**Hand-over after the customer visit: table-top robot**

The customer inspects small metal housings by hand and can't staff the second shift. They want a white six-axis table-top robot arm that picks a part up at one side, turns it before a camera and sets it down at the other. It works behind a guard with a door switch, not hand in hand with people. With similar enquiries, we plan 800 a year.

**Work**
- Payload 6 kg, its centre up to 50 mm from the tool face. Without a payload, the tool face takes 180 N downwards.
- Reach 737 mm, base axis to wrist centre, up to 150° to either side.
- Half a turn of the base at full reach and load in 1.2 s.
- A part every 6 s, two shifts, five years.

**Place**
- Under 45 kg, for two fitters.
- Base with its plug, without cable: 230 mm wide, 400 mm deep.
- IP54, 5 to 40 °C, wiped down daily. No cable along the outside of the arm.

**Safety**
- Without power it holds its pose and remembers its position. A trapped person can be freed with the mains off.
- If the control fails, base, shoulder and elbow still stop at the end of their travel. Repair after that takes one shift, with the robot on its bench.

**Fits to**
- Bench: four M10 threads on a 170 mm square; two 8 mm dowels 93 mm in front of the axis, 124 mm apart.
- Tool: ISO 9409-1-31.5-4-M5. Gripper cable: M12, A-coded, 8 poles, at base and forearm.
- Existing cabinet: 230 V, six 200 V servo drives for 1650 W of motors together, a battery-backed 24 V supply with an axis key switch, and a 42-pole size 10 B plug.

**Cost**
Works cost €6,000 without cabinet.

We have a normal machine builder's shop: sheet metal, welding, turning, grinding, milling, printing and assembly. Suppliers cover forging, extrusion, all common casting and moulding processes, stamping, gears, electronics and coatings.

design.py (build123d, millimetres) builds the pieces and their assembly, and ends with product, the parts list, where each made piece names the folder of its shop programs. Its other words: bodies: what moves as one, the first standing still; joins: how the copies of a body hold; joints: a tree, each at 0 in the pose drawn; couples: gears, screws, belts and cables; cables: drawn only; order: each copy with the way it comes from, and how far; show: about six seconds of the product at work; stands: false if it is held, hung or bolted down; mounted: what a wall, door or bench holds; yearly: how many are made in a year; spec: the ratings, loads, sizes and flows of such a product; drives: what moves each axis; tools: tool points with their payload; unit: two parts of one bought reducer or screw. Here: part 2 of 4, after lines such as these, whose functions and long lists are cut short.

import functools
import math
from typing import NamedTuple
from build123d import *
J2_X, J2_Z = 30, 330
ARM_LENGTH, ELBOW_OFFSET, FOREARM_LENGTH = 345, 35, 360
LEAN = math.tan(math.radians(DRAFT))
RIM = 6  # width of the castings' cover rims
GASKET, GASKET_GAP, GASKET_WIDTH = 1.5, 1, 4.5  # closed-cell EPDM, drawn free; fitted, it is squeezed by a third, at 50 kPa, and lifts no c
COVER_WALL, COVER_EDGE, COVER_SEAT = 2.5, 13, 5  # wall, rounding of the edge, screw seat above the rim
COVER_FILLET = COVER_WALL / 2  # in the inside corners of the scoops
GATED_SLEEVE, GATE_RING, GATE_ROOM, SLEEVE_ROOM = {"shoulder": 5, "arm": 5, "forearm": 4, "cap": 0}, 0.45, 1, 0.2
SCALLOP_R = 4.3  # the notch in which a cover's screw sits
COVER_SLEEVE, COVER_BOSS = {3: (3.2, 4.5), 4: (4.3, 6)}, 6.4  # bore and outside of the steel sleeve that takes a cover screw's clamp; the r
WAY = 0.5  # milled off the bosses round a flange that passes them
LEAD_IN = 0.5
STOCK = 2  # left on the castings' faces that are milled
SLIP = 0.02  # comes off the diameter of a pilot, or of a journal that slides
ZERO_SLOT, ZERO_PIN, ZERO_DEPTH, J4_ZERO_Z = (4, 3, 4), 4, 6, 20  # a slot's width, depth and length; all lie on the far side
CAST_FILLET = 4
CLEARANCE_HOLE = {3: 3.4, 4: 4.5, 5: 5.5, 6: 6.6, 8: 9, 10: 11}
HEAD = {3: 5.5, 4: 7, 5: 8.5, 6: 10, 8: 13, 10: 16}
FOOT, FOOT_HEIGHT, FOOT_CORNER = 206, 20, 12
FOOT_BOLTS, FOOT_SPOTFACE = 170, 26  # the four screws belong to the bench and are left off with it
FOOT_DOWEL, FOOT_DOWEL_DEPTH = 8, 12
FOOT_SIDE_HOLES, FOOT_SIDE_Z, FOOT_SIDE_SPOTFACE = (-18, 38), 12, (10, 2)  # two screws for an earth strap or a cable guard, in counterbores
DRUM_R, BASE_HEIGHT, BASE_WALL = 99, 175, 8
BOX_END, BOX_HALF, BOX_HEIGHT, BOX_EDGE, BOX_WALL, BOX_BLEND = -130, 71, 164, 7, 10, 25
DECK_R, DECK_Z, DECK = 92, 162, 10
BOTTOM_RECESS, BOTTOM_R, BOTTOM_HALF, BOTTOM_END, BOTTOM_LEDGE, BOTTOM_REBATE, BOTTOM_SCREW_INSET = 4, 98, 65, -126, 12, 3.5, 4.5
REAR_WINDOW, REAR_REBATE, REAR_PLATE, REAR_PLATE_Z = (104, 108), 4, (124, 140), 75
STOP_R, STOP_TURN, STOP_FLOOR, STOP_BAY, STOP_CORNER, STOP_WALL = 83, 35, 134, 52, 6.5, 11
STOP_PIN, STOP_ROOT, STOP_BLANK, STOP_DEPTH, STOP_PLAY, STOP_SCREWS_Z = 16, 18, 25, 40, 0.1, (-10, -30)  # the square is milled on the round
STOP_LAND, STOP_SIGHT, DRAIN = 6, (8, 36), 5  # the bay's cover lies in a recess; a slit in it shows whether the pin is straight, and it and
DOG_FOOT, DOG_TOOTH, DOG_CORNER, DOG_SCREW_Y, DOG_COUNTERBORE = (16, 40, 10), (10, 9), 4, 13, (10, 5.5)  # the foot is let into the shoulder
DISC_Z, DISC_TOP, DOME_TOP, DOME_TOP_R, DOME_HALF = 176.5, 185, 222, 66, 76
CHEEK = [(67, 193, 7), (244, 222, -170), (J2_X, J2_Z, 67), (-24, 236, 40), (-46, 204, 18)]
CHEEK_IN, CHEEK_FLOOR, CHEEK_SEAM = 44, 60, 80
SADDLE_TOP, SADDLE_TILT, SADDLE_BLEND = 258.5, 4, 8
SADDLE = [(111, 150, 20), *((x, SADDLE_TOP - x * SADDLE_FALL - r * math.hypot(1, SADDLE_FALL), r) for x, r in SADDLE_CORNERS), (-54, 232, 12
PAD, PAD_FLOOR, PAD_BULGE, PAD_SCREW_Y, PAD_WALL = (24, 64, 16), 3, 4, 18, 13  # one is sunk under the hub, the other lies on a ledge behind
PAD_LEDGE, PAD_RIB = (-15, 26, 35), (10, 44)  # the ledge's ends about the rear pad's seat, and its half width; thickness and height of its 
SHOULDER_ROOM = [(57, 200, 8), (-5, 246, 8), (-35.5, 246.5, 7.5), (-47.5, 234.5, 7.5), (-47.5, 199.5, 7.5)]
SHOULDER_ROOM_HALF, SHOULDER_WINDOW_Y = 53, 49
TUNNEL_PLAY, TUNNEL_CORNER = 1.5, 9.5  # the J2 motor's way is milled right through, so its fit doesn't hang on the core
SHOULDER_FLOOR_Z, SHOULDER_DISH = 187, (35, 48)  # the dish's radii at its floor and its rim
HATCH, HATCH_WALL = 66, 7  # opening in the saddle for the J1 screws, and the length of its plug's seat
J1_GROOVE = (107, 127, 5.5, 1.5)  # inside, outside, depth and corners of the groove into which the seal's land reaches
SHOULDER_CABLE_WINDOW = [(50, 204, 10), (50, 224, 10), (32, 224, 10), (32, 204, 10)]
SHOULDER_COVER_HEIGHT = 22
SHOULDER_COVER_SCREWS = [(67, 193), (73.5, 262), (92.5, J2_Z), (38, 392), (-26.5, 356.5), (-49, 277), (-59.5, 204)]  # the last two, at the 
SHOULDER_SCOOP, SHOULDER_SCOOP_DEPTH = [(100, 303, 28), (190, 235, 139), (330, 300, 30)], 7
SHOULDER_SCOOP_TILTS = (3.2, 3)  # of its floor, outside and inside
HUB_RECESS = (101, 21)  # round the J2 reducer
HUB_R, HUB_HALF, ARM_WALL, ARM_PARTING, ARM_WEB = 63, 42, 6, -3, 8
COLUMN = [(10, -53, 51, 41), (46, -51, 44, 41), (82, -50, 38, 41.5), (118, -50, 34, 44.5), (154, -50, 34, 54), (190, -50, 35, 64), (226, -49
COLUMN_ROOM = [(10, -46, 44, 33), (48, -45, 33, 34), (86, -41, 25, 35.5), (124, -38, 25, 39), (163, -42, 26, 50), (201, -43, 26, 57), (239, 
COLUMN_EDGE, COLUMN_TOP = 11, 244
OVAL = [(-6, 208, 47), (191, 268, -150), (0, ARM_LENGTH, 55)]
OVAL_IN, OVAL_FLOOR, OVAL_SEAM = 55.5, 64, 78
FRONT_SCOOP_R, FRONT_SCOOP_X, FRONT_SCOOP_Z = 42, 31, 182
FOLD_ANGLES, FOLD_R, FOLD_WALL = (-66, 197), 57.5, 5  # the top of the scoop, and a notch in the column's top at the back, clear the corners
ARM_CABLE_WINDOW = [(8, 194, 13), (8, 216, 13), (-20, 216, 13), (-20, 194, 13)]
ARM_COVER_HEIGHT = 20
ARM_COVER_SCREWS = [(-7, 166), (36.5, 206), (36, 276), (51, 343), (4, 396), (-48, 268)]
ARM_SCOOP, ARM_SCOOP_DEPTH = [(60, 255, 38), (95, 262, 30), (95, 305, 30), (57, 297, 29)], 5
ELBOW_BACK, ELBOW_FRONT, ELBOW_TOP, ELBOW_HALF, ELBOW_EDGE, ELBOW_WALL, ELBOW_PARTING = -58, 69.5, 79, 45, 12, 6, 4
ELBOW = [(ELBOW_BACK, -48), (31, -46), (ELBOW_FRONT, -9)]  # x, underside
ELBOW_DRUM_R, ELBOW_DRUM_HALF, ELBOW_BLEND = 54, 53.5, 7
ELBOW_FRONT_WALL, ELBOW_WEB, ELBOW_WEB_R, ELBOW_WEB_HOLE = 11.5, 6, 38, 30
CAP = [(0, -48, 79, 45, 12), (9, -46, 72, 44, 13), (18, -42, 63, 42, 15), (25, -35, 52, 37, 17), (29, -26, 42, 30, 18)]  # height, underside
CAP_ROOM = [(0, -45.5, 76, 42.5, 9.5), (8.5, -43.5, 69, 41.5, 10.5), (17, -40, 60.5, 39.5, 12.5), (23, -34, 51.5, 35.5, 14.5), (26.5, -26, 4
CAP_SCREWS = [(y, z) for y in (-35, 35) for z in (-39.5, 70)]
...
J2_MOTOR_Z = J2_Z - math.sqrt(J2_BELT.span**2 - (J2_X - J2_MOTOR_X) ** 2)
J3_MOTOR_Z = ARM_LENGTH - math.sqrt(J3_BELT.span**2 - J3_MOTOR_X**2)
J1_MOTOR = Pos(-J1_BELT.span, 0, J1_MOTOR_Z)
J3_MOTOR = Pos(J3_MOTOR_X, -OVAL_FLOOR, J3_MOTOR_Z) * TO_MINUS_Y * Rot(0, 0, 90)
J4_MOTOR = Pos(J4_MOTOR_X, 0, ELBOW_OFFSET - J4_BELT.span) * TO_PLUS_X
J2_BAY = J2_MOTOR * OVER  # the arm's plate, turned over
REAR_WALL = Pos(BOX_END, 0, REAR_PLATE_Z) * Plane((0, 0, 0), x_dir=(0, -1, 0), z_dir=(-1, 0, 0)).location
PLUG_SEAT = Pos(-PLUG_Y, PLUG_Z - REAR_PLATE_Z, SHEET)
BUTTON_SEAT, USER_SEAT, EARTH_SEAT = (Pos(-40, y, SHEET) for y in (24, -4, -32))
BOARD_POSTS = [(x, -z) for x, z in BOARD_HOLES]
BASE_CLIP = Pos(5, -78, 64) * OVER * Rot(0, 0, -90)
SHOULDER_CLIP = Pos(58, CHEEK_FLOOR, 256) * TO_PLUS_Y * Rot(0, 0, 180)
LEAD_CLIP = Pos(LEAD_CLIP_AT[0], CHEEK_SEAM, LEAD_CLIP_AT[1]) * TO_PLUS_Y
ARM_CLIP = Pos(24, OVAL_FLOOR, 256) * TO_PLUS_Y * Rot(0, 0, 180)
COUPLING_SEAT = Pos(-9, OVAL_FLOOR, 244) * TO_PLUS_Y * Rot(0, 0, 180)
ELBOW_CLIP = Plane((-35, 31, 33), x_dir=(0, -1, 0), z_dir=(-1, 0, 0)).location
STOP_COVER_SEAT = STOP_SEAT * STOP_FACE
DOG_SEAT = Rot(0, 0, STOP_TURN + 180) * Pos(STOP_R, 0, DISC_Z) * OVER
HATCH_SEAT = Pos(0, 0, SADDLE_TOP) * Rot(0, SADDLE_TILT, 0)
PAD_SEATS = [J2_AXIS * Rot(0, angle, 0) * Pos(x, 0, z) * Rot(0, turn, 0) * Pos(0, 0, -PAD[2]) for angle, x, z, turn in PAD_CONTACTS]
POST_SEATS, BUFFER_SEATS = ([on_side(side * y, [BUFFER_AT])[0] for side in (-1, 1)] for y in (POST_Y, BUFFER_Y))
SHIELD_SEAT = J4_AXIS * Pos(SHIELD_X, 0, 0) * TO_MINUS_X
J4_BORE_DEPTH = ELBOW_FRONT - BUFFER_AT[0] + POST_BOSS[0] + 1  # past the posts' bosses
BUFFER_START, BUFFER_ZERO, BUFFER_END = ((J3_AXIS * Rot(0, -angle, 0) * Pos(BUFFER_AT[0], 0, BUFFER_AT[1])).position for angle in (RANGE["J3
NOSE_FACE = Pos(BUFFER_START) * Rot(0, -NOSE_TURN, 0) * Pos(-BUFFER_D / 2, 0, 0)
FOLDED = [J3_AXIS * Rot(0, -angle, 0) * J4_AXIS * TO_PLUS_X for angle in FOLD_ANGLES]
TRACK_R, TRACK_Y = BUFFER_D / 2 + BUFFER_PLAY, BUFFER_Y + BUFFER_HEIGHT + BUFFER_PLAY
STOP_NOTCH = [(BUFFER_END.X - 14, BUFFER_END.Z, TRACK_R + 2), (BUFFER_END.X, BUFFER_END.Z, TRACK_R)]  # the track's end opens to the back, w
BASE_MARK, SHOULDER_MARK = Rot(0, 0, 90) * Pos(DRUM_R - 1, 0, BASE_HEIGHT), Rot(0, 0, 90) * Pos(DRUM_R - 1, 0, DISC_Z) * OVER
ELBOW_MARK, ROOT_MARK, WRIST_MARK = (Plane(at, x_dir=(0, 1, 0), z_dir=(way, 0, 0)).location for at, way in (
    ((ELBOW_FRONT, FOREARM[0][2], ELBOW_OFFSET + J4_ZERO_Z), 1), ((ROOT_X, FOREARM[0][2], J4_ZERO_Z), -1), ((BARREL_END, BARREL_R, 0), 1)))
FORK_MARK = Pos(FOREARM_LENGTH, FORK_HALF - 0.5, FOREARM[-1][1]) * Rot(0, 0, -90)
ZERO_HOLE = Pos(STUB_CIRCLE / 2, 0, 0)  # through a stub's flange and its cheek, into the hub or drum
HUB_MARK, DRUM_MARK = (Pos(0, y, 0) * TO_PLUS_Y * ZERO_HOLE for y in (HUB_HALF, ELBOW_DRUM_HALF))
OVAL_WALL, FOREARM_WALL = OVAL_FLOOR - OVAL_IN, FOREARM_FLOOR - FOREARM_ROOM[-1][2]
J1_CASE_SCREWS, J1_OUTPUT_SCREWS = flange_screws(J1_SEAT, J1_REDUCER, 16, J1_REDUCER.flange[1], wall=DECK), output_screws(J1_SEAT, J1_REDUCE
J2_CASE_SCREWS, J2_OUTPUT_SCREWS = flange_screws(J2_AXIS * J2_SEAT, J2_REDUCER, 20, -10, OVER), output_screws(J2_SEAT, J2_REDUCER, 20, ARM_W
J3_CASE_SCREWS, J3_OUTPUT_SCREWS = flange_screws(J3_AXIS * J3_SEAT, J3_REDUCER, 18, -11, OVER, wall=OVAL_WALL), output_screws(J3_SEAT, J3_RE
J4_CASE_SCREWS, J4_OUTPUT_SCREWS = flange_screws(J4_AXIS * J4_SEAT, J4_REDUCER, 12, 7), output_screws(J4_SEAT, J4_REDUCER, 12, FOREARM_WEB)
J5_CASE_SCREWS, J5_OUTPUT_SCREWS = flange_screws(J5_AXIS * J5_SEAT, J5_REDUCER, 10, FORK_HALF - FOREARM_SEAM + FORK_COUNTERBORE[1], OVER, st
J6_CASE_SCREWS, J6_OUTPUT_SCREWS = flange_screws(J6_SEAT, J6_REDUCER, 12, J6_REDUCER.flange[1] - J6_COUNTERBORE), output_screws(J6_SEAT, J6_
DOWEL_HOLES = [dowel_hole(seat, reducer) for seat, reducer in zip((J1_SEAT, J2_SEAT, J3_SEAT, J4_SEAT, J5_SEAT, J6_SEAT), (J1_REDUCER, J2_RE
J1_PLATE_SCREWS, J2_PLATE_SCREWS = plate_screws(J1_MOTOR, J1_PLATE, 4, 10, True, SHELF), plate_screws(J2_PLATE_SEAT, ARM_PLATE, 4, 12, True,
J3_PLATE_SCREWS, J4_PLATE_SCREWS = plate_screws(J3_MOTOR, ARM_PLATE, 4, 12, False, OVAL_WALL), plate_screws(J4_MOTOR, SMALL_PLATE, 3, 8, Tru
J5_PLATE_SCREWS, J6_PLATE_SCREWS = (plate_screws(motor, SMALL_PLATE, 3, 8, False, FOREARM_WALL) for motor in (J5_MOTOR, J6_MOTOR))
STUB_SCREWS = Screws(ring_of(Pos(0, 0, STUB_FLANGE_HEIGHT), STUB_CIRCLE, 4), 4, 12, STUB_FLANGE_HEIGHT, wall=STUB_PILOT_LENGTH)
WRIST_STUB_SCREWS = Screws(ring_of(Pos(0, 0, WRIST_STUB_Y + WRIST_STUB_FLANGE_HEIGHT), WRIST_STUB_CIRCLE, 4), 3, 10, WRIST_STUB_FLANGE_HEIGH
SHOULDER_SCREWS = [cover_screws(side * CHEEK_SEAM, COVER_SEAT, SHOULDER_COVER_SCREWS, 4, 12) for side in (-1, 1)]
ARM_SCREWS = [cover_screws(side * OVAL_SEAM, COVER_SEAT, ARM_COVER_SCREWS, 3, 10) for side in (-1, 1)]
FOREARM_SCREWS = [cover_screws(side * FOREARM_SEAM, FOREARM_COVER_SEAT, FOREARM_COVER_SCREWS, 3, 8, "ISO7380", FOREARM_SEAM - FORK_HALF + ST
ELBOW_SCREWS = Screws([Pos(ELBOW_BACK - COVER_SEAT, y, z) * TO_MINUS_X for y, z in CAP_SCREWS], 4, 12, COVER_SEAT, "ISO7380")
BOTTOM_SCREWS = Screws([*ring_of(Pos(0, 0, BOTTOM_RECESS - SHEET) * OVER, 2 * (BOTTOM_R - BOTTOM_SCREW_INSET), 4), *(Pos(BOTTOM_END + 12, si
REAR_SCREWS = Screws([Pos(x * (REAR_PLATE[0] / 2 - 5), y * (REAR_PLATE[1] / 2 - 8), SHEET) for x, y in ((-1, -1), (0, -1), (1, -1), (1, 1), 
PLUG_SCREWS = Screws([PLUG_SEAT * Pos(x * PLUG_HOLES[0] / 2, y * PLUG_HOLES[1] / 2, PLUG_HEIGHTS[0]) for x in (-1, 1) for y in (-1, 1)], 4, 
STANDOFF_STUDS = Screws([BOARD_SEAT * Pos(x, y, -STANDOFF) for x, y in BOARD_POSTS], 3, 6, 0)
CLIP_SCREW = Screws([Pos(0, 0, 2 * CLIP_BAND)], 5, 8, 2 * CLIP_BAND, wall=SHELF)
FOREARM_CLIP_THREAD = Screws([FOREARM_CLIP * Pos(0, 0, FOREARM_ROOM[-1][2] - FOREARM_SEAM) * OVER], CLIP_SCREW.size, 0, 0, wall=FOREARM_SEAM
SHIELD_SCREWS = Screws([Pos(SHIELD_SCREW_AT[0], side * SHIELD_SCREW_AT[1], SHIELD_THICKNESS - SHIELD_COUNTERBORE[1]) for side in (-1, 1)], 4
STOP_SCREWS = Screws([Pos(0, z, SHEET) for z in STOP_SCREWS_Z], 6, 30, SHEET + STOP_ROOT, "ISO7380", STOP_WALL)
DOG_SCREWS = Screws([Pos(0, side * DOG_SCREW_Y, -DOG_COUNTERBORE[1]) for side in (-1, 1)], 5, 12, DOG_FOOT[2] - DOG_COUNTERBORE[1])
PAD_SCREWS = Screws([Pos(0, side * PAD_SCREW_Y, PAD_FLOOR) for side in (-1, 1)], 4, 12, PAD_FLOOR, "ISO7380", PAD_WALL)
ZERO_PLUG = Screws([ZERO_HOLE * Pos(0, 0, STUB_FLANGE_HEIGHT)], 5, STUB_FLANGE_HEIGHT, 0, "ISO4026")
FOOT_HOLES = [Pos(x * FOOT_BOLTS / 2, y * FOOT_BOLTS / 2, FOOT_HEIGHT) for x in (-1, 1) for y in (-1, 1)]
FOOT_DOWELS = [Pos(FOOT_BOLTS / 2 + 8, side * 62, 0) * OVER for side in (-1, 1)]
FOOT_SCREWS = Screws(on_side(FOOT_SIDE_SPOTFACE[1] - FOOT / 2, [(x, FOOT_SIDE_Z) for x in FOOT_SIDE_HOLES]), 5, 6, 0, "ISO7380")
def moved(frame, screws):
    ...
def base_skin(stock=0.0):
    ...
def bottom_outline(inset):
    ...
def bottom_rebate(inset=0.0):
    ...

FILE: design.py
def stop_bay(margin=0.0, top=60):
    """The room in which the stop pin folds, and the slot for its root, as outlines on their cover's seat."""
    bay, slot, r = STOP_BAY / 2 + margin, STOP_ROOT / 2 + margin, STOP_CORNER + margin
    return [[(bay - r, STOP_CORNER, r), (bay - 2, top - 2, 2), (2 - bay, top - 2, 2), (r - bay, STOP_CORNER, r)], oblong(-slot, slot, -STOP_DEPTH - r, STOP_ROOT + r, r)]


def stop_boss():
    """The wall round the stop's bay, run into the drum."""
    with BuildPart() as boss:
        with BuildSketch() as shape:
            add([outline(part) for part in stop_bay(STOP_WALL)])
            fillet(shape.vertices().filter_by(lambda corner: abs(corner.Y + STOP_WALL) < 0.1), CAST_FILLET)
        extrude(amount=STOP_ROOT + STOP_WALL, both=True)
        chamfer(boss.faces().sort_by(Axis.Z)[0].edges(), 1.5)
    return boss.part.moved(STOP_COVER_SEAT)


def rear_window(plane, margin=0.0):
    return outline(oblong(-REAR_WINDOW[0] / 2, REAR_WINDOW[0] / 2, -REAR_WINDOW[1] / 2, REAR_WINDOW[1] / 2, 8), plane, -margin)


@functools.cache
def base_room():
    with BuildPart() as room:
        extrude(bottom_outline(BOTTOM_LEDGE).moved(Pos(0, 0, -10)), 30, dir=(0, 0, 1))
        revolve(half_section([(0, 16), (BOTTOM_R - BOTTOM_LEDGE - 1, 16), (DRUM_R - BASE_WALL + 1, 24), (DRUM_R - BASE_WALL, DECK_Z - DECK - 6), (DRUM_R - BASE_WALL - 6, DECK_Z - DECK), (0, DECK_Z - DECK)]), Axis.Z)
        box = outline(oblong(BOX_END + BOX_WALL, -55, BASE_WALL + 2 - BOX_HALF, BOX_HALF - BASE_WALL - 2, 6), Plane.XY.offset(18))
        add(rounded(Solid.extrude(box, (0, 0, DECK_Z - DECK - 18)), Axis.Z, -1))
        extrude(rear_window(Plane(REAR_WALL)), 12, both=True)
        with Locations(*(J1_MOTOR * Pos(-5, side * 58, J1_PLATE[2] + SHELF) for side in (-1, 1))):  # shelves for the motor plate
            Box(66, 44, SHELF - STOCK, align=DOWN, mode=Mode.SUBTRACT)
        drill(J1_PLATE_SCREWS.mouths, 2 * SHELF_PAD, STOCK + 1)
        add(stop_boss(), mode=Mode.SUBTRACT)
        with Locations(BASE_CLIP * Pos(-9, 0, 0)):  # lug for the cable clip
            Box(34, 18, SHELF, align=DOWN, mode=Mode.SUBTRACT)
    return room.part


def make_base():
    with BuildPart() as base:
        add(base_skin())
        add(base_room(), mode=Mode.SUBTRACT)
        with Locations((BOX_END, 0, 0)):  # the rear wall is milled upright
            Box(20, 2 * BOX_HALF + 10, 2 * BOX_HEIGHT + 10, align=(Align.MAX, Align.CENTER, Align.CENTER), mode=Mode.SUBTRACT)
        extrude(rear_window(Plane(REAR_WALL), REAR_REBATE), GASKET_GAP, both=True, mode=Mode.SUBTRACT)
        bore(Pos(0, 0, BASE_HEIGHT), [(2 * DECK_R, BASE_HEIGHT - DECK_Z), (J1_REDUCER.case[0][0], BASE_HEIGHT - DECK_Z + DECK)])
        extrude(bottom_outline(0), BOTTOM_RECESS, dir=(0, 0, 1), mode=Mode.SUBTRACT)
        drill(FOOT_HOLES, CLEARANCE_HOLE[10], FOOT_HEIGHT)
        drill(FOOT_HOLES, FOOT_SPOTFACE, STOCK)
        drill(FOOT_DOWELS, FOOT_DOWEL, FOOT_DOWEL_DEPTH)
        extrude(bottom_rebate(), BOTTOM_RECESS + GASKET_GAP, dir=(0, 0, 1), mode=Mode.SUBTRACT)
        for bay, recess in zip(stop_bay(), stop_bay(STOP_LAND)):
            extrude(outline(bay, Plane(STOP_COVER_SEAT)), STOP_ROOT, both=True, mode=Mode.SUBTRACT)
            extrude(outline(recess, Plane(STOP_COVER_SEAT)), STOP_ROOT, dir=STOP_COVER_SEAT.z_axis.direction, mode=Mode.SUBTRACT)
        zero_slot(BASE_MARK)
        drill(FOOT_SCREWS.places, FOOT_SIDE_SPOTFACE[0], 0, above=2 * FOOT_SIDE_SPOTFACE[1])
        tap_for(FOOT_SCREWS, J1_CASE_SCREWS, J1_PLATE_SCREWS, BOTTOM_SCREWS, moved(REAR_WALL, REAR_SCREWS), moved(BASE_CLIP, CLIP_SCREW), moved(STOP_COVER_SEAT, STOP_SCREWS))
    return base.part


def pocket(circles, floor, seam, side, bosses):
    """The room under a side cover, inside the rim and round its bosses (x, z, r)."""
    with BuildPart() as room:
        add(prism(circles, side * floor, side * (seam + 6), RIM))
        add([rod(x, z, r, side * (floor - 1), side * (seam + 7)) for x, z, r in bosses], mode=Mode.SUBTRACT)
    return room.part


def motor_window(x, z):
    half, corner = MOTOR_400.square / 2 + PLATE_PLAY, ARM_PLATE[0][0][2] + PLATE_PLAY
    return oblong(x - half, x + half, z - half - SLOT_TRAVEL / 2, z + half + SLOT_TRAVEL / 2, corner)


def plate_seat(place, inset=0.0):
    """The floor on which an arm motor plate slides."""
    return outline([(x + math.copysign(SLOT_TRAVEL / 2, x), y, r + PLATE_PLAY) for x, y, r in ARM_PLATE[0]], Plane(place), inset, 1)


def motor_bay(place, depth):
    """The milled seat of the plate, and the window through which the motor goes in."""
    x, y, z = place.position
    add(Solid.extrude(plate_seat(place), (0, -25, 0)), mode=Mode.SUBTRACT)
    add(prism(motor_window(x, z), y, y + depth), mode=Mode.SUBTRACT)


def barrel_corners(motor):
    """The width of a motor's barrel over its corners, which are cut back for the screws."""
    return motor.circle - HEAD[motor.thread] - 1.5


def motor_tunnel():
    """The outline round the J2 motor's barrel, wherever its plate stands."""
    far = MOTOR_600.square / 2 + TUNNEL_PLAY - TUNNEL_CORNER
    near = (barrel_corners(MOTOR_600) / 2 + TUNNEL_PLAY - TUNNEL_CORNER) * math.sqrt(2) - far
    upper = [(far, near), (near, far), (-near, far), (-far, near)]
    return [(J2_MOTOR_X + side * x, J2_MOTOR_Z + side * (z + SLOT_TRAVEL / 2), TUNNEL_CORNER) for side in (1, -1) for x, z in upper]


@functools.cache
def shoulder_skin(stock=0.0):
    with BuildPart() as dome:
        revolve(half_section([(0, DISC_TOP - 1), (DRUM_R - 2, DISC_TOP - 1), (DRUM_R - 3, DISC_TOP + 8), (DOME_TOP_R, DOME_TOP), (0, DOME_TOP)]), Axis.Z)
        fillet(dome.edges().filter_by(GeomType.CIRCLE).group_by(Axis.Z)[1], 12)
        Box(2 * DRUM_R, 2 * DOME_HALF, 2 * J2_Z, mode=Mode.INTERSECT)
    with BuildPart() as skin:
        loft([outline(CHEEK, side_plane(y), LEAN * (abs(y) - CHEEK_SEAM)) for y in (-CHEEK_SEAM - stock, 0, CHEEK_SEAM + stock)], ruled=True)
        revolve(half_section([(0, DISC_Z - stock), (DRUM_R - 1, DISC_Z - stock), (DRUM_R - 1, DISC_TOP - 1), (0, DISC_TOP + 3)]), Axis.Z)
        add(dome.part)
    return skin.part


def pad_ledge():
    """The rear buffer's seat, with a rib down to the dome under each of its screws."""
    (back, front, half), (thickness, height) = PAD_LEDGE, PAD_RIB
    with BuildPart() as ledge:
        add(prism(oblong(back, front, -PAD_WALL, 0, 3), -half, half))
        add([prism(oblong(back, front, -height, 0, 3), side * PAD_SCREW_Y - thickness / 2, side * PAD_SCREW_Y + thickness / 2) for side in (-1, 1)])
    return ledge.part.moved(PAD_SEATS[1])


@functools.cache
def shoulder_slot():
    with BuildPart() as slot:
        add(prism(oblong(-80, 115, 205, 420, 0), -CHEEK_IN, CHEEK_IN))
        add(prism(SADDLE, -CHEEK_IN - 1, CHEEK_IN + 1), mode=Mode.SUBTRACT)
        fillet([edge for face in slot.faces().filter_by(Plane.XZ) for edge in face.edges() if edge.center().Z < J2_Z], SADDLE_BLEND)
        with BuildSketch(Plane(PAD_SEATS[0])):  # the front buffer's recess
            RectangleRounded(PAD[0] + 2 * PAD_BULGE, PAD[1] + 1.5 * PAD_BULGE, 3 + PAD_BULGE)
        extrude(amount=2 * PAD[2])
    return slot.part


@functools.cache
def shoulder_room():
    with BuildPart() as room:
        add(rounded(prism(SHOULDER_ROOM, -SHOULDER_ROOM_HALF, SHOULDER_ROOM_HALF), Axis.Y, 0, -1))
        add([prism(motor_window(J2_MOTOR_X, J2_MOTOR_Z), side * SHOULDER_WINDOW_Y, side * (CHEEK_FLOOR + 5), stock) for side, stock in ((-1, STOCK), (1, 0))])
        add(prism(SHOULDER_CABLE_WINDOW, SHOULDER_WINDOW_Y, CHEEK_FLOOR + 5))
        add([pocket(CHEEK, CHEEK_FLOOR, CHEEK_SEAM, side, [(*at, COVER_BOSS) for at in [*SHOULDER_COVER_SCREWS, *more]]) for side, more in ((-1, []), (1, [LEAD_CLIP_AT]))])
        with Locations(HATCH_SEAT):
            Cylinder(HATCH / 2, 2 * HATCH_WALL)
        loft([place * Face(Wire.make_circle(HATCH / 2)) for place in (HATCH_SEAT * Pos(0, 0, -HATCH_WALL), Pos(0, 0, DOME_TOP))], ruled=True)  # upright over the screws
        floor = SHOULDER_ROOM[0][1] - SHOULDER_ROOM[0][2]
        revolve(half_section([(0, SHOULDER_FLOOR_Z), (SHOULDER_DISH[0], SHOULDER_FLOOR_Z), (SHOULDER_DISH[1], floor), (0, floor)]), Axis.Z)
    return room.part


def dog_outline(plane=Plane.XY, inset=0.0):
    return outline(oblong(-DOG_FOOT[0] / 2, DOG_FOOT[0] / 2, -DOG_FOOT[1] / 2, DOG_FOOT[1] / 2, DOG_CORNER), plane, inset, 0.5)


def seal_groove():
    """The seat of the J1 seal, and the groove for its land, above the disc's underside."""
    (inside, outside, depth, corner), (_, seat, width) = J1_GROOVE, J1_SEAL
    with BuildPart() as groove:
        revolve(half_section(stepped([(outside, 0, depth)], inside)), Axis.Z)
        fillet(groove.faces().sort_by(Axis.Z)[-1].edges(), corner)
        revolve(half_section([(outside / 2 - corner, 0), (seat / 2 + LEAD_IN, 0), (seat / 2, LEAD_IN), (seat / 2, width), (outside / 2 - corner, width)]), Axis.Z)
    return groove.part.moved(Pos(0, 0, DISC_Z))


def make_shoulder():
    with BuildPart() as shoulder:
        add(shoulder_skin())
        add(shoulder_slot(), mode=Mode.SUBTRACT)
        add(pad_ledge())
        add(shoulder_room(), mode=Mode.SUBTRACT)
        add(seal_groove(), mode=Mode.SUBTRACT)
        bore(Pos(0, 0, J1_FACE) * OVER, [(J1_REDUCER.pilot[0], J1_REDUCER.pilot[1] + J1_TUBE[4])])
        drill([Pos(0, 0, SHOULDER_FLOOR_Z)], SHOULDER_HOLE, J1_OUTPUT_SCREWS.grip)
        extrude(dog_outline(Plane(DOG_SEAT)), DOG_FOOT[2], dir=(0, 0, 1), mode=Mode.SUBTRACT)
        drill([DOWEL_HOLES[0]], tight(J1_REDUCER.dowel[0]), J1_OUTPUT_SCREWS.grip)
        drill([J2_STUB * ZERO_HOLE], ZERO_PIN, STUB_PILOT_LENGTH + 1)
        zero_slot(SHOULDER_MARK)
        drill_for(J1_OUTPUT_SCREWS)
        add(prism(motor_tunnel(), -CHEEK_SEAM, CHEEK_SEAM), mode=Mode.SUBTRACT)
        motor_bay(J2_BAY, J2_WINDOW_DEPTH)
        drill([J2_AXIS * J2_SEAT * OVER], J2_REDUCER.case[1][0] + WAY, 0, above=CHEEK_SEAM - CHEEK_FLOOR)
        bore(J2_AXIS * J2_SEAT * OVER, [(J2_REDUCER.case[2][0], CHEEK_FLOOR - CHEEK_IN)])
        bore(J2_AXIS * Pos(0, CHEEK_FLOOR, 0) * TO_PLUS_Y, [(STUB_FLANGE + 2, CHEEK_FLOOR - J2_STUB_Y), (STUB_PILOT, CHEEK_FLOOR - CHEEK_IN)])
        tap_for(J2_CASE_SCREWS, J2_PLATE_SCREWS, moved(J2_STUB, STUB_SCREWS), moved(SHOULDER_CLIP, CLIP_SCREW), moved(LEAD_CLIP, CLIP_SCREW), *SHOULDER_SCREWS)
        tap_for(moved(DOG_SEAT, DOG_SCREWS), *(moved(seat, PAD_SCREWS) for seat in PAD_SEATS))
        tap(STANDOFF_STUDS.mouths, STANDOFF_STUDS.size, STANDOFF_THREAD)
    return shoulder.part


def ridge(level, beyond):
    """What lies beyond a face of the upper arm that falls back from the parting by the draft."""
    edge = level - math.copysign(70 * LEAN, beyond)
    return [(ARM_PARTING - 70, edge), (ARM_PARTING, level), (ARM_PARTING + 70, edge), (ARM_PARTING + 70, level + beyond), (ARM_PARTING - 70, level + beyond)]


def folded_forearm(wall=0.0):
    """The room that the forearm takes beyond each stop of J3."""
    return [Solid.make_cylinder(FOLD_R + wall, FOREARM_LENGTH / 2, Plane(place).offset(start)) for place, start in zip(FOLDED, (0, ELBOW_FRONT - wall))]


def buffer_track(y0, y1, wall=0.0):
    """The room that a buffer sweeps round a cheek, with its play."""
    path = Edge.make_three_point_arc(*((at.X, at.Z) for at in (BUFFER_START, BUFFER_ZERO, BUFFER_END)))
    with BuildPart() as track:
        with BuildSketch(side_plane(y0)):
            SlotArc(path, 2 * (TRACK_R + wall))
        extrude(amount=y0 - y1)
    return track.part


@functools.cache
def arm_skin(stock=0.0):
    with BuildPart() as column:
        loft([outline(section(back, front, half, COLUMN_EDGE, ARM_PARTING), Plane.XY.offset(z)) for z, back, front, half in flowing(COLUMN)])
        extrude(Face(Wire.make_polygon(ridge(COLUMN_TOP, 100))).moved(Rot(90, 0, 0)), 100, both=True, mode=Mode.SUBTRACT)
        with Locations((FRONT_SCOOP_X + FRONT_SCOOP_R, 0, FRONT_SCOOP_Z)):  # room for the folded forearm
            Sphere(FRONT_SCOOP_R, rotation=(0, 0, 0), mode=Mode.SUBTRACT)
            Cylinder(FRONT_SCOOP_R, 100, align=UP, mode=Mode.SUBTRACT)
        add(folded_forearm(), mode=Mode.SUBTRACT)
    with BuildPart() as nose:
        add(prism(NOSE, OVAL_IN - 1, NOSE_Y).moved(NOSE_FACE))
        for level, beyond in ((OVAL_IN, -50), (NOSE_Y, 50)):
            extrude(Face(Wire.make_polygon(ridge(level, beyond))), 2 * ARM_LENGTH, dir=(0, 0, 1), mode=Mode.SUBTRACT)
    with BuildPart() as cheek:
        add(prism(OVAL, OVAL_IN - 1, OVAL_SEAM + stock))
        extrude(Face(Wire.make_polygon(ridge(OVAL_IN, -50))), 2 * ARM_LENGTH, dir=(0, 0, 1), mode=Mode.SUBTRACT)
        add([buffer_track(0, TRACK_Y), prism(STOP_NOTCH, 0, TRACK_Y)], mode=Mode.SUBTRACT)  # a buffer meets the nose at one end and the notch at the other
    with BuildPart() as skin:
        add(column.part)
        add(rod(0, 0, HUB_R, -HUB_HALF - stock, HUB_HALF + stock))
        add([cheek.part, cheek.part.mirror(Plane.XZ), nose.part, nose.part.mirror(Plane.XZ)])
    return skin.part

@functools.cache
def arm_room():
    bosses, web, wall = [(*at, COVER_BOSS) for at in ARM_COVER_SCREWS], J2_FACE + ARM_WEB, HUB_HALF - SUPPORT_SEAT - SUPPORT_LEDGE
    with BuildPart() as room:
        loft([outline(oblong(back, front, -half, half, 6), Plane.XY.offset(z)) for z, back, front, half in flowing(COLUMN_ROOM)])
        add([rod(0, 0, HUB_R - 2, -HUB_HALF, web), rod(0, 0, HUB_R - 2, wall, HUB_HALF)], mode=Mode.SUBTRACT)  # the hub's web and its far wall run on into the column
        add(rounded(rod(0, 0, HUB_R - ARM_WALL - 1, web, wall), Axis.Y, 0, -1))
        add(prism(motor_window(J3_MOTOR_X, J3_MOTOR_Z), -OVAL_FLOOR - 5, 0, STOCK))
        add(prism(ARM_CABLE_WINDOW, 0, OVAL_FLOOR + 5))
        add(folded_forearm(FOLD_WALL), mode=Mode.SUBTRACT)
        add([pocket(OVAL, OVAL_FLOOR, OVAL_SEAM, side, bosses) for side in (-1, 1)])
        add(buffer_track(-2 * OVAL_SEAM, 2 * OVAL_SEAM, RIM), mode=Mode.SUBTRACT)  # the rims keep their thickness behind the tracks
    return room.part


def make_upper_arm():
    with BuildPart() as arm:
        add(arm_skin())
        add(arm_room(), mode=Mode.SUBTRACT)
        near, far = Pos(0, -HUB_HALF, 0) * TO_MINUS_Y, Pos(0, HUB_HALF, 0) * TO_PLUS_Y
        bore(near, [(J2_SEAL[1], J2_SEAL[2])])
        drill([near], *HUB_RECESS)
        bore(near * Pos(0, 0, -HUB_RECESS[1]), [(J2_REDUCER.output[0], J2_FACE + HUB_HALF - HUB_RECESS[1])])
        bore(far, [(tight(SUPPORT_BEARING[1]), SUPPORT_SEAT)])
        drill([far], SUPPORT_HOLE, 15)
        drill_for(J2_OUTPUT_SCREWS)
        motor_bay(J3_MOTOR, J3_WINDOW_DEPTH)
        drill([J3_AXIS * J3_SEAT * OVER], J3_REDUCER.case[1][0] + WAY, 0, above=OVAL_SEAM - OVAL_FLOOR)
        drill([J3_STUB], STUB_FLANGE + WAY, 0, above=OVAL_SEAM - OVAL_FLOOR)
        drill([DOWEL_HOLES[1]], tight(J2_REDUCER.dowel[0]), ARM_WEB)
        drill([HUB_MARK], ZERO_PIN, ZERO_DEPTH)
        drill([J3_STUB * ZERO_HOLE], ZERO_PIN, OVAL_WALL)
        bore(J3_AXIS * J3_SEAT * OVER, [(J3_REDUCER.case[2][0], OVAL_FLOOR - OVAL_IN)])
        bore(J3_STUB, [(STUB_PILOT, OVAL_FLOOR - OVAL_IN)])
        tap_for(J3_CASE_SCREWS, J3_PLATE_SCREWS, moved(J3_STUB, STUB_SCREWS), moved(ARM_CLIP, CLIP_SCREW), moved(COUPLING_SEAT, CLIP_SCREW), *ARM_SCREWS)
    return arm.part


def elbow_section(x, low, wall=0.0):
    return outline(section(low + wall, ELBOW_TOP - wall, ELBOW_HALF - wall, ELBOW_EDGE - wall, ELBOW_PARTING), end_plane(x))


@functools.cache
def elbow_skin(stock=0.0):
    (back, low), middle, (front, chin) = ELBOW
    with BuildPart() as hollow:  # the drum runs into the sides in a hollow curve
        reach = ELBOW_DRUM_R + ELBOW_BLEND - 0.2
        add(rod(0, 0, reach, -POST_Y, POST_Y))
        with Locations(*(on_side(side * POST_Y, [(0, 0)])[0] for side in (-1, 1))):
            Torus(reach, ELBOW_BLEND, mode=Mode.SUBTRACT)
        add(prism(oblong(back + 1, front, ELBOW_PARTING, ELBOW_TOP, 0), -ELBOW_DRUM_HALF, ELBOW_DRUM_HALF), mode=Mode.INTERSECT)
    with BuildPart() as skin:
        loft([elbow_section(back - stock, low), elbow_section(*middle), elbow_section(front - 2, chin), elbow_section(front + stock, chin)], ruled=True)
        add([rod(0, 0, ELBOW_DRUM_R, -ELBOW_DRUM_HALF - stock, ELBOW_DRUM_HALF + stock), hollow.part])
        (corner, high), blend = POST_LUG
        lug = [(blend[0], ELBOW_PARTING, 0), (front + stock, ELBOW_PARTING, 0), (front + stock, high - corner, 0), (front - corner, high, corner), blend]
        add([prism(lug, side * (ELBOW_HALF - 3), side * (ELBOW_DRUM_HALF + stock)) for side in (-1, 1)])
    return skin.part


@functools.cache
def elbow_room():
    (back, low), middle, (front, chin) = ELBOW
    with BuildPart() as room:
        loft([elbow_section(back - 6, low, ELBOW_WALL), elbow_section(middle[0] - 2, middle[1], ELBOW_WALL), elbow_section(front - ELBOW_FRONT_WALL, chin - 6, ELBOW_WALL)], ruled=True)
        fillet(room.faces().sort_by(Axis.X)[-1].edges(), CAST_FILLET)
        add(rod(0, 0, ELBOW_WEB_R, -ELBOW_HALF, J3_FACE + ELBOW_WEB), mode=Mode.SUBTRACT)
        add([rod(*BUFFER_AT, POST_BOSS[0], side * ELBOW_HALF, side * POST_BOSS[1]) for side in (-1, 1)], mode=Mode.SUBTRACT)
        for y, z in CAP_SCREWS:  # bosses of the cap's screws
            with Locations(Pos(back - 6, y, z) * TO_PLUS_X):
                Cylinder(CAP_BOSS[0], 6 + (CAP_BOSS[1] if z > 0 else CAP_RIB), align=UP, mode=Mode.SUBTRACT)
        with Locations(*(J4_MOTOR * Pos(4, side * 34, SMALL_PLATE[2] + LEDGE) for side in (-1, 1))):  # ledges for the motor plate
            Box(60, 28, LEDGE - STOCK, align=DOWN, mode=Mode.SUBTRACT)
        with BuildSketch(Plane(SHIELD_SEAT).offset(-STOCK)):  # the rib round the J4 belt
            add(outline(oblong(SHIELD_RIB[0], ELBOW_TOP, -ELBOW_HALF, ELBOW_HALF, 1)))
            add(outline([(0, 0, SHIELD_ARCH), (-J4_BELT.span, 0, SHIELD_ARCH)]), mode=Mode.SUBTRACT)
        extrude(amount=-SHIELD_RIB[1], mode=Mode.SUBTRACT)
        drill([*J4_PLATE_SCREWS.mouths, *moved(SHIELD_SEAT, SHIELD_SCREWS).mouths], 2 * LEDGE_PAD, STOCK + 1)
        with Locations(ELBOW_CLIP * Pos(-3, 0, 0)):  # lug for the cable clip
            Box(18, 16, SHELF, align=DOWN, mode=Mode.SUBTRACT)
    return room.part


def make_elbow_housing():
    with BuildPart() as elbow:
        add(elbow_skin())
        add(elbow_room(), mode=Mode.SUBTRACT)
        bore(Pos(0, -ELBOW_DRUM_HALF, 0) * TO_MINUS_Y, [(J3_SEAL[1], J3_SEAL[2] + 1), (J3_REDUCER.output[0], J3_FACE + ELBOW_DRUM_HALF), (ELBOW_WEB_HOLE, 20)])
        bore(Pos(0, ELBOW_DRUM_HALF, 0) * TO_PLUS_Y, [(tight(SUPPORT_BEARING[1]), SUPPORT_SEAT)])
        drill([Pos(0, ELBOW_DRUM_HALF, 0) * TO_PLUS_Y], SUPPORT_HOLE, 17)
        bore(J4_AXIS * J4_SEAT, [(J4_REDUCER.case[0][0], J4_BORE_DEPTH)])
        for seat in POST_SEATS:  # each lug is milled down beside the drum
            with Locations(on_side(seat.position.Y, [(0, 0)])):
                add(make_ring(2 * ELBOW_DRUM_R, 4 * ELBOW_DRUM_R, ELBOW_DRUM_HALF - POST_Y), mode=Mode.SUBTRACT)
            bore(seat, [(POST_D, POST_DEPTH)])
        drill([DOWEL_HOLES[2]], tight(J3_REDUCER.dowel[0]), ELBOW_WEB)
        drill([DRUM_MARK], ZERO_PIN, ZERO_DEPTH)
        zero_slot(ELBOW_MARK)
        drill_for(J3_OUTPUT_SCREWS)
        tap_for(J4_CASE_SCREWS, J4_PLATE_SCREWS, ELBOW_SCREWS, moved(ELBOW_CLIP, CLIP_SCREW), moved(SHIELD_SEAT, SHIELD_SCREWS))
    return elbow.part


@functools.cache
def forearm_body(wall=0.0, stock=0.0):
    """The forearm with its covers, or the same a wall further in."""
    faces = [outline(section(wall - high, high - wall, half - wall, FOREARM_EDGE - wall), end_plane(x - stock * (x == ROOT_X))) for x, high, half in flowing(FOREARM)]
    with BuildPart() as body:
        loft(faces)
        revolve(faces[-1].split(Plane.XY, Keep.TOP), Axis((FOREARM_LENGTH, 0, 0), (0, 1, 0)), 180)
    return body.part


def beside_forearm(y, x=COVER_X):
    """All that lies outside the seam on the side of y."""
    return prism(oblong(x, FOREARM_LENGTH + 60, -60, 60, 1), y, math.copysign(70, y))


@functools.cache
def fork_slot():
    (r, z), end = FORK_BLEND, FOREARM_LENGTH + 60
    shape = [(end, -55, 0), (end, 55, 0), (FORK_X - 45, 55, 0), (FORK_X - r, z, -r), (FORK_X - r, -z, -r), (FORK_X - 45, -55, 0)]
    with BuildPart() as slot:
        add(prism(shape, -FORK_HALF, FORK_HALF))
        fillet([edge for face in slot.faces().filter_by(Plane.XZ) for edge in face.edges() if edge.center().X < FORK_X + 1], FORK_CORNER)
        add(rod(FOREARM_LENGTH, 0, FORK_BOSS_R, FORK_BOSS_Y, FORK_HALF + 1), mode=Mode.SUBTRACT)
    return slot.part


@functools.cache
def forearm_room():
    x0, x1, half = FOREARM_WINDOW
    with BuildPart() as room:
        loft([outline(oblong(-high, high, -wide, wide, 8), end_plane(x)) for x, high, wide in FOREARM_ROOM], ruled=True)
        fillet(room.faces().sort_by(Axis.X)[0].edges(), CAST_FILLET)
        add([prism(oblong(start, x1, -half, half, 4), 0, side * (FOREARM_SEAM + 20)) for side, start in ((-1, CLIP_WINDOW_X), (1, x0))])
    return room.part


def forearm_pocket():
    x0, x1, half = FOREARM_POCKET
    return oblong(x0, x1, -half, half, 4.5)


def make_forearm():
    flange, output = J4_REDUCER.case[1][0], J4_REDUCER.output[0]
    with BuildPart() as forearm:
        add(forearm_body())
        add([beside_forearm(side * FOREARM_SEAM) for side in (-1, 1)], mode=Mode.SUBTRACT)
        add([fork_slot(), forearm_room()], mode=Mode.SUBTRACT)
        add([prism(forearm_pocket(), side * FOREARM_FLOOR, side * FOREARM_SEAM) for side in (-1, 1)], mode=Mode.SUBTRACT)
        bore(Pos(ROOT_X, 0, 0) * TO_MINUS_X, [(flange + 1.5, 9.5), (J4_SEAL[1], 10 + J4_SEAL[2]), (output, J4_FACE - ROOT_X), (J4_TUBE[3], J4_FACE - ROOT_X + J4_TUBE[4])])
        drill([Pos(J4_FACE + FOREARM_WEB, 0, 0) * TO_PLUS_X], FOREARM_WEB_HOLE, FOREARM_WEB)
        drill([Pos(J4_FACE + FOREARM_WEB, 0, 0) * TO_PLUS_X], J4_REDUCER.output[3] + 7, 0, above=3)  # seat of the screw heads
        drill_for(J4_OUTPUT_SCREWS)
        drill([Pos(FORK_X, 0, 0) * TO_PLUS_X], FORK_HOLE, 8)  # lets a driver reach those screws
        drill([DOWEL_HOLES[3]], tight(J4_REDUCER.dowel[0]), FOREARM_WEB)
        bore(on_side(-FOREARM_SEAM, [(FOREARM_LENGTH, 0)])[0], [(PULLEY_BEARING[1], FOREARM_SEAM - FORK_HALF)])
        drill(J5_CASE_SCREWS.places, FORK_COUNTERBORE[0], 0, above=FORK_COUNTERBORE[1])
        drill_for(J5_CASE_SCREWS)
        bore(WRIST_STUB * Pos(0, 0, FOREARM_SEAM), [(WRIST_STUB_FLANGE + 1, FOREARM_SEAM - WRIST_STUB_Y), (WRIST_STUB_PILOT, FOREARM_SEAM - FORK_BOSS_Y)])
        drill([Pos(SOCKET_X, 0, SOCKET_SEAT)], SOCKET_SPOTFACE, 0, above=5)
        drill([Pos(SOCKET_X, 0, SOCKET_SEAT)], SOCKET_THREAD, 6)
        with Locations(*((x, 0, FOREARM_LINE[1]) for x in FOREARM_LINES)):
            Box(FOREARM_LINE[0], 2 * FOREARM_SEAM, 5, align=UP, mode=Mode.SUBTRACT)
        zero_slot(ROOT_MARK)
        zero_slot(FORK_MARK)
        tap_for(J5_PLATE_SCREWS, J6_PLATE_SCREWS, FOREARM_CLIP_THREAD, moved(WRIST_STUB, WRIST_STUB_SCREWS), *FOREARM_SCREWS)
    return forearm.part


def wrist_drum(stock=0.0):
    band = [(0, WRIST_NEAR - stock), (WRIST_BAND_R, WRIST_NEAR - stock), (WRIST_BAND_R, WRIST_BAND[0]), (WRIST_R, WRIST_BAND[1]), (WRIST_R, WRIST_FAR), (0, WRIST_FAR)]
    with BuildPart() as drum:
        revolve(half_section(band).moved(TO_PLUS_Y), Axis.Y)
        fillet(drum.faces().sort_by(Axis.Y)[-1].edges(), WRIST_EDGE)
        add(rod(0, 0, WRIST_R - WRIST_EDGE, 0, WRIST_FAR + stock))
        for side in (-1, 1):
            extrude(outline(oblong(*WRIST_PANEL), Plane.XY.offset(side * 24)), 12, dir=(0, 0, side), taper=-5, mode=Mode.SUBTRACT)
        add(rod(0, 0, WRIST_R - WRIST_PANEL_DEPTH, WRIST_BAND[1], WRIST_FAR - WRIST_EDGE))
    return drum.part


def wrist_neck(stock=0.0):
    with BuildPart() as neck:
        with BuildSketch(Plane.XY):
            with BuildLine():
                Spline(*NECK)
                Polyline(NECK[-1], (BARREL_X, BARREL_R), (BARREL_END + stock, BARREL_R), (BARREL_END + stock, 0), (NECK[0][0], 0), NECK[0])
            make_face()
        revolve(axis=Axis.X)
    return neck.part


def make_wrist_body():
    with BuildPart() as wrist:
        add([wrist_drum(), wrist_neck()])
        add([rod(0, 0, WRIST_BAND_R + 1.5, WRIST_NEAR, -FORK_HALF), rod(0, 0, FORK_BOSS_R + 2, WRIST_FAR, FORK_HALF)], mode=Mode.SUBTRACT)
        bore(Pos(0, WRIST_NEAR, 0) * TO_MINUS_Y, [J5_RECESS, (J5_REDUCER.output[0], J5_FACE - WRIST_NEAR)])
        bore(Pos(0, WRIST_FAR, 0) * TO_PLUS_Y, [(tight(WRIST_BEARING[1]), WRIST_SEAT)])
        drill([Pos(0, WRIST_FAR, 0) * TO_PLUS_Y], GEAR_ROOM, WRIST_FAR - J5_FACE - WRIST_WEB)
        bore(J6_SEAT, [(J6_REDUCER.case[1][0], BARREL_SEAT), (NOSE_HOLE, NOSE_DEPTH)])
        drill_for(J5_OUTPUT_SCREWS)
        drill([DOWEL_HOLES[4]], tight(J5_REDUCER.dowel[0]), WRIST_WEB)
        zero_slot(WRIST_MARK)
        tap_for(J6_CASE_SCREWS)
    return wrist.part


# ================================================================ moulded covers: each is its outside less its inside, which the two mould halves form
def cushion(circles, plane, height, wall=0.0):
    """A cover's body on a plane: steep at the seam, rounding over to a flat face."""
    turns = [math.radians(turn) for turn in range(0, 85, 14)]
    rises = [(height - wall) * math.sin(turn) / math.sin(turns[-1]) for turn in turns]
    return lofted([outline(circles, plane.offset(rise), wall + (COVER_EDGE - wall) * (1 - math.cos(turn)) + 0.06 * rise, 7 - wall) for turn, rise in zip(turns, rises)])


def scallop(place, middle, r, height):
    """A drafted notch from a screw's seat upward, open away from the middle."""
    seat = Plane(place.position, x_dir=place.position - middle - place.z_axis.direction * (place.position - middle).dot(place.z_axis.direction), z_dir=place.z_axis.direction)
    return lofted([outline([(0, 0, r), (25, 0, r + 5)], seat.offset(rise), -0.04 * rise) for rise in (0, height)], True)


def scalloped(outside, inside, screws, middles, height):
    """The two sides of a cover whose screws sit in notches at its edge, each in a sleeve that lands on the casting."""
    with BuildPart() as outer:
        add(outside)
        add([scallop(place, middle, SCALLOP_R, height) for place, middle in zip(screws.places, middles)], mode=Mode.SUBTRACT)
        sleeve_hole_for(screws)
    with BuildPart() as inner:
        add(inside)
        add([scallop(place * Pos(0, 0, -1), middle, SCALLOP_R + COVER_WALL - 0.6, height) for place, middle in zip(screws.mouths, middles)], mode=Mode.SUBTRACT)
    return outer.part, inner.part


def side_cover(circles, screws, height, scoop, depth, tilts=(0, 0)):
    seam, top = side_plane(screws.mouths[0].position.Y - GASKET_GAP), scoop[0][1] + scoop[0][2]
    bodies = []
    for wall, tilt in zip((0, COVER_WALL), tilts):
        floor = Plane(seam.offset(height - depth).location * Pos(0, top, 0) * Rot(-tilt, 0, 0) * Pos(0, -top, 0))
        dome = cushion(circles, seam, height, wall)
        with BuildPart() as hollow:
            loft([outline(scoop, floor.offset(rise - wall), -wall - 0.3 * rise) for rise in (0, 15)], ruled=True)
            fillet(hollow.faces().sort_by(Axis.Y)[-1].edges(), COVER_FILLET + wall)
        with BuildPart() as body:
            add(dome)
            add(hollow.part, mode=Mode.SUBTRACT)
            if wall:  # all round the scoop, where it meets the cover's inside
                fillet([edge for edge in body.edges() if all(skin.shell().distance_to(edge @ 0.5) < 0.001 for skin in (hollow.part, dome))], COVER_FILLET)
        bodies.append(body.part)
    edge = outline(circles, seam, 15, 1).outer_wire()
    return scalloped(*bodies, screws, [edge.closest_points(place.position)[0] for place in screws.places], height + 10)


@functools.cache
def shoulder_cover_sides():
    return side_cover(CHEEK, SHOULDER_SCREWS[0], SHOULDER_COVER_HEIGHT, SHOULDER_SCOOP, SHOULDER_SCOOP_DEPTH, SHOULDER_SCOOP_TILTS)


@functools.cache
def arm_cover_sides():
    return side_cover(OVAL, ARM_SCREWS[0], ARM_COVER_HEIGHT, ARM_SCOOP, ARM_SCOOP_DEPTH)


@functools.cache
def elbow_cap_sides():
    bodies = [lofted([outline(oblong(low, high, -half + 1, half - 1, r), end_plane(ELBOW_BACK - GASKET_GAP - rise)) for rise, low, high, half, r in rows]) for rows in (CAP, CAP_ROOM)]
    return scalloped(*bodies, ELBOW_SCREWS, [Vector(0, y - math.copysign(9, y), z - math.copysign(9, z)) for y, z in CAP_SCREWS], 40)


@functools.cache
def forearm_cover_sides():
    screws, wall = FOREARM_SCREWS[0], FOREARM_COVER_WALL
    x, z, length, width, depth = FOREARM_DIMPLE
    seam, r = -FOREARM_SEAM - GASKET_GAP, HEAD[screws.size] / 2 + 0.5
    with BuildPart() as outer:
        add(forearm_body())
        add(beside_forearm(seam, COVER_X + 0.5), mode=Mode.INTERSECT)
        add([Solid.make_cone(r, r + 0.5, 12).moved(place) for place in screws.places], mode=Mode.SUBTRACT)
        add(prism([(x - (length - width) / 2, z, width / 2), (x + (length - width) / 2, z, width / 2)], depth - FOREARM[-2][2], -70), mode=Mode.SUBTRACT)
        sleeve_hole_for(screws)
    with BuildPart() as inner:
        add(forearm_body(wall))
        add(beside_forearm(seam, COVER_X + 0.5 + wall), mode=Mode.INTERSECT)
        add([Solid.make_cone(r + 1.6, r + 2.2, 15).moved(place) for place in screws.mouths], mode=Mode.SUBTRACT)
    return outer.part, inner.part


def shell(sides, far=False):
    with BuildPart() as cover:
        add(sides[0])
        add(sides[1], mode=Mode.SUBTRACT)
        if far:
            mirror(about=Plane.XZ, mode=Mode.REPLACE)
    return cover.part


def make_shoulder_belt_cover():
    return shell(shoulder_cover_sides())


def make_shoulder_cable_cover():
    return shell(shoulder_cover_sides(), far=True)


def make_arm_belt_cover():
    return shell(arm_cover_sides())


def make_arm_cable_cover():
    return shell(arm_cover_sides(), far=True)


def make_forearm_near_cover():
    return shell(forearm_cover_sides())


def make_forearm_far_cover():
    return shell(forearm_cover_sides(), far=True)


def make_elbow_cap():
    return shell(elbow_cap_sides())


# ================================================================ gaskets: strips of foam under the covers' rims, which run on round the inside of their sleeves
def gasket(edge, inner, points, screws, gated):
    with BuildPart() as strip:
        with BuildSketch():
            add(edge)
            add(inner, mode=Mode.SUBTRACT)
            for k, point in enumerate(points):
                hole = COVER_SLEEVE[screws.size][1] / 2 + (GATE_ROOM if k == gated else SLEEVE_ROOM)
                with Locations(point):
                    Circle(hole + 3)
                    Circle(hole, mode=Mode.SUBTRACT)
                rim = edge.outer_wire().closest_points(Vector(point))[0]
                if (rim - Vector(point)).length < hole + 2.3:  # a sleeve at the very edge has a notch in place of a hole
                    add(outline([(*point, hole), (rim.X, rim.Y, hole)]), mode=Mode.SUBTRACT)
            add(edge, mode=Mode.INTERSECT)
        extrude(amount=GASKET)
    return strip.part


def make_shoulder_gasket():
    return gasket(outline(CHEEK, inset=0.1), outline(CHEEK, inset=GASKET_WIDTH), SHOULDER_COVER_SCREWS, SHOULDER_SCREWS[0], GATED_SLEEVE["shoulder"])


def make_arm_gasket():
    return gasket(outline(OVAL, inset=0.1), outline(OVAL, inset=GASKET_WIDTH), ARM_COVER_SCREWS, ARM_SCREWS[0], GATED_SLEEVE["arm"])


def make_cap_gasket():
    shape = oblong(1 - ELBOW_HALF, ELBOW_HALF - 1, ELBOW[0][1], ELBOW_TOP, ELBOW_EDGE)
    return gasket(outline(shape, inset=0.3), outline(shape, inset=GASKET_WIDTH), CAP_SCREWS, ELBOW_SCREWS, GATED_SLEEVE["cap"])


def make_forearm_gasket():
    return gasket(outline(FOREARM_GASKET), outline(FOREARM_GASKET, inset=GASKET_WIDTH), FOREARM_COVER_SCREWS, FOREARM_SCREWS[0], GATED_SLEEVE["forearm"])


def make_bottom_gasket():
    with BuildPart() as frame:
        extrude(bottom_rebate(0.3), GASKET, dir=(0, 0, 1))
        extrude(bottom_outline(BOTTOM_LEDGE), GASKET, dir=(0, 0, 1), mode=Mode.SUBTRACT)
    return frame.part


def make_plate_gasket():
    with BuildPart() as frame:
        with BuildSketch():
            add(rear_window(Plane.XY, REAR_REBATE - 0.3))
            add(rear_window(Plane.XY), mode=Mode.SUBTRACT)
        extrude(amount=GASKET)
    return frame.part


# ================================================================ laser-cut plates
def motor_plate(plate, motor):
    shape, slots, thickness = plate
    with BuildPart() as part:
        with BuildSketch():
            add(outline(shape))
            Circle(motor.pilot / 2 + 0.1, mode=Mode.SUBTRACT)
            with Locations(*slots):
                SlotCenterToCenter(SLOT_TRAVEL, CLEARANCE_HOLE[motor.thread], mode=Mode.SUBTRACT)
            with PolarLocations(motor.circle / 2, 4, 45):
                Circle(motor.thread / 2, mode=Mode.SUBTRACT)
        extrude(amount=thickness)
    return part.part


def make_j1_motor_plate():
    return motor_plate(J1_PLATE, MOTOR_400)


def make_arm_motor_plate():
    return motor_plate(ARM_PLATE, MOTOR_400)


def make_wrist_motor_plate():
    return motor_plate(SMALL_PLATE, MOTOR_100)


def make_bottom_plate():
    with BuildPart() as plate:
        extrude(bottom_outline(0.5), SHEET, dir=(0, 0, 1))
        drill([Pos(place.position.X, place.position.Y, SHEET) for place in BOTTOM_SCREWS.places], CLEARANCE_HOLE[4], SHEET)
    return plate.part

def make_connector_plate():
    with BuildPart() as plate:
        with BuildSketch():
            RectangleRounded(*REAR_PLATE, 5)
            with Locations((PLUG_SEAT.position.X, PLUG_SEAT.position.Y)):
                RectangleRounded(*PLUG_CUTOUT, 2, mode=Mode.SUBTRACT)
        extrude(amount=SHEET)
        drill([*REAR_SCREWS.places, *PLUG_SCREWS.places, EARTH_SEAT], CLEARANCE_HOLE[4], 10)
        drill([BUTTON_SEAT], BUTTON_THREAD + 0.2, SHEET)
        drill([USER_SEAT], SOCKET_THREAD + 0.2, SHEET)
    return plate.part


def make_stop_cover():
    with BuildPart() as plate:
        with BuildSketch():
            add([outline(shape) for shape in stop_bay(STOP_LAND - 0.5, BASE_HEIGHT - STOP_FLOOR)])
            with Locations((0, STOP_SIGHT[1] / 2 - 1)):
                RectangleRounded(*STOP_SIGHT, 2, mode=Mode.SUBTRACT)
            with Locations((0, DRAIN / 2 - STOP_DEPTH - STOP_CORNER)):
                Circle(DRAIN / 2, mode=Mode.SUBTRACT)
        extrude(amount=SHEET)
        drill_for(STOP_SCREWS)
    return plate.part


def make_battery_board():
    with BuildPart() as board:
        with BuildSketch():
            RectangleRounded(*BOARD, BOARD_CORNER)
            with Locations(*BOARD_POSTS):
                Circle(BOARD_HOLE / 2, mode=Mode.SUBTRACT)
            with Locations(*BOARD_CELLS), GridLocations(HOLDER_PEGS, 0, 2, 1):
                Circle(BOARD_HOLE / 2, mode=Mode.SUBTRACT)
        extrude(amount=BOARD_THICKNESS)
    return board.part


# ================================================================ turned pieces: each has its section as points (radius, z), with a chamfer as a third number
def chamfered(points):
    found = []
    for before, point, after in zip([points[-1], *points], points, [*points[1:], points[0]]):
        if len(point) == 2:
            found.append(point)
            continue
        for other in (before, after):
            share = point[2] / math.dist(point[:2], other[:2])
            found.append((point[0] + share * (other[0] - point[0]), point[1] + share * (other[1] - point[1])))
    return found


def support_stub_section():
    journal, end, shoulder = (SUPPORT_BEARING[0] - SLIP) / 2, STUB_BEARING_Z - SUPPORT_BEARING[2], STUB_BEARING_Z + FLOAT
    pilot = (STUB_PILOT - SLIP) / 2
    return chamfered([(STUB_BORE / 2, end, 1.5), (journal, end, LEAD_IN), (journal, shoulder), (STUB_SHOULDER / 2, shoulder), (STUB_SHOULDER / 2, -STUB_PILOT_LENGTH),
                      (pilot, -STUB_PILOT_LENGTH, LEAD_IN), (pilot, 0), (STUB_FLANGE / 2, 0), (STUB_FLANGE / 2, STUB_FLANGE_HEIGHT, LEAD_IN), (STUB_BORE / 2, STUB_FLANGE_HEIGHT, 3)])


def make_support_stub():
    with BuildPart() as stub:
        revolve(half_section(support_stub_section()), Axis.Z)
        drill_for(STUB_SCREWS)
        drill(ZERO_PLUG.places, ZERO_PLUG.size, STUB_FLANGE_HEIGHT)
    return stub.part


def wrist_stub_section():
    """Both shaft bearings slide in. The one at the gear is held by retaining compound and takes its thrust; the other floats."""
    seat, width, top = (SHAFT_BEARING[1] + SLIP) / 2, SHAFT_BEARING[2], WRIST_STUB_Y + WRIST_STUB_FLANGE_HEIGHT
    journal, pilot, shoulder = (WRIST_BEARING[0] - SLIP) / 2, (WRIST_STUB_PILOT - SLIP) / 2, WRIST_FAR - WRIST_SEAT + WRIST_BEARING[2] + FLOAT
    return chamfered([(seat, WRIST_STUB_END, 0.3), (journal, WRIST_STUB_END, LEAD_IN), (journal, shoulder), (pilot, shoulder, 0.3), (pilot, WRIST_STUB_Y), (WRIST_STUB_FLANGE / 2, WRIST_STUB_Y),
                      (WRIST_STUB_FLANGE / 2, top, LEAD_IN), (seat, top, 0.3), (seat, top - width - FLOAT), (WRIST_STUB_BORE / 2, top - width - FLOAT), (WRIST_STUB_BORE / 2, WRIST_STUB_END + width), (seat, WRIST_STUB_END + width)])


def make_wrist_stub():
    with BuildPart() as stub:
        revolve(half_section(wrist_stub_section()), Axis.Z)
        countersink_for(WRIST_STUB_SCREWS)
    return stub.part


def cross_shaft_section():
    (low, high), r, collar = CROSS_SHAFT_ENDS, SHAFT_BEARING[0] / 2, CROSS_SHAFT_COLLAR / 2
    inner, outer = SHAFT_BEARINGS_Y[0] + SHAFT_BEARING[2], SHAFT_BEARINGS_Y[1]
    return chamfered([(0, low), (r, low, LEAD_IN), (r, inner), (collar, inner), (collar, outer), (r, outer), (r, high, LEAD_IN), (0, high)])


def flat(d, z0, z1):
    """The flat for a set screw, toward +x."""
    with Locations((d / 2 - FLAT, 0, min(z0, z1))):
        Box(d, d, abs(z1 - z0), align=(Align.MIN, Align.CENTER, Align.MIN), mode=Mode.SUBTRACT)


def make_cross_shaft():
    with BuildPart() as shaft:
        revolve(half_section(cross_shaft_section()), Axis.Z)
        for ends in CROSS_SHAFT_FLATS:
            flat(SHAFT_BEARING[0], *ends)
    return shaft.part
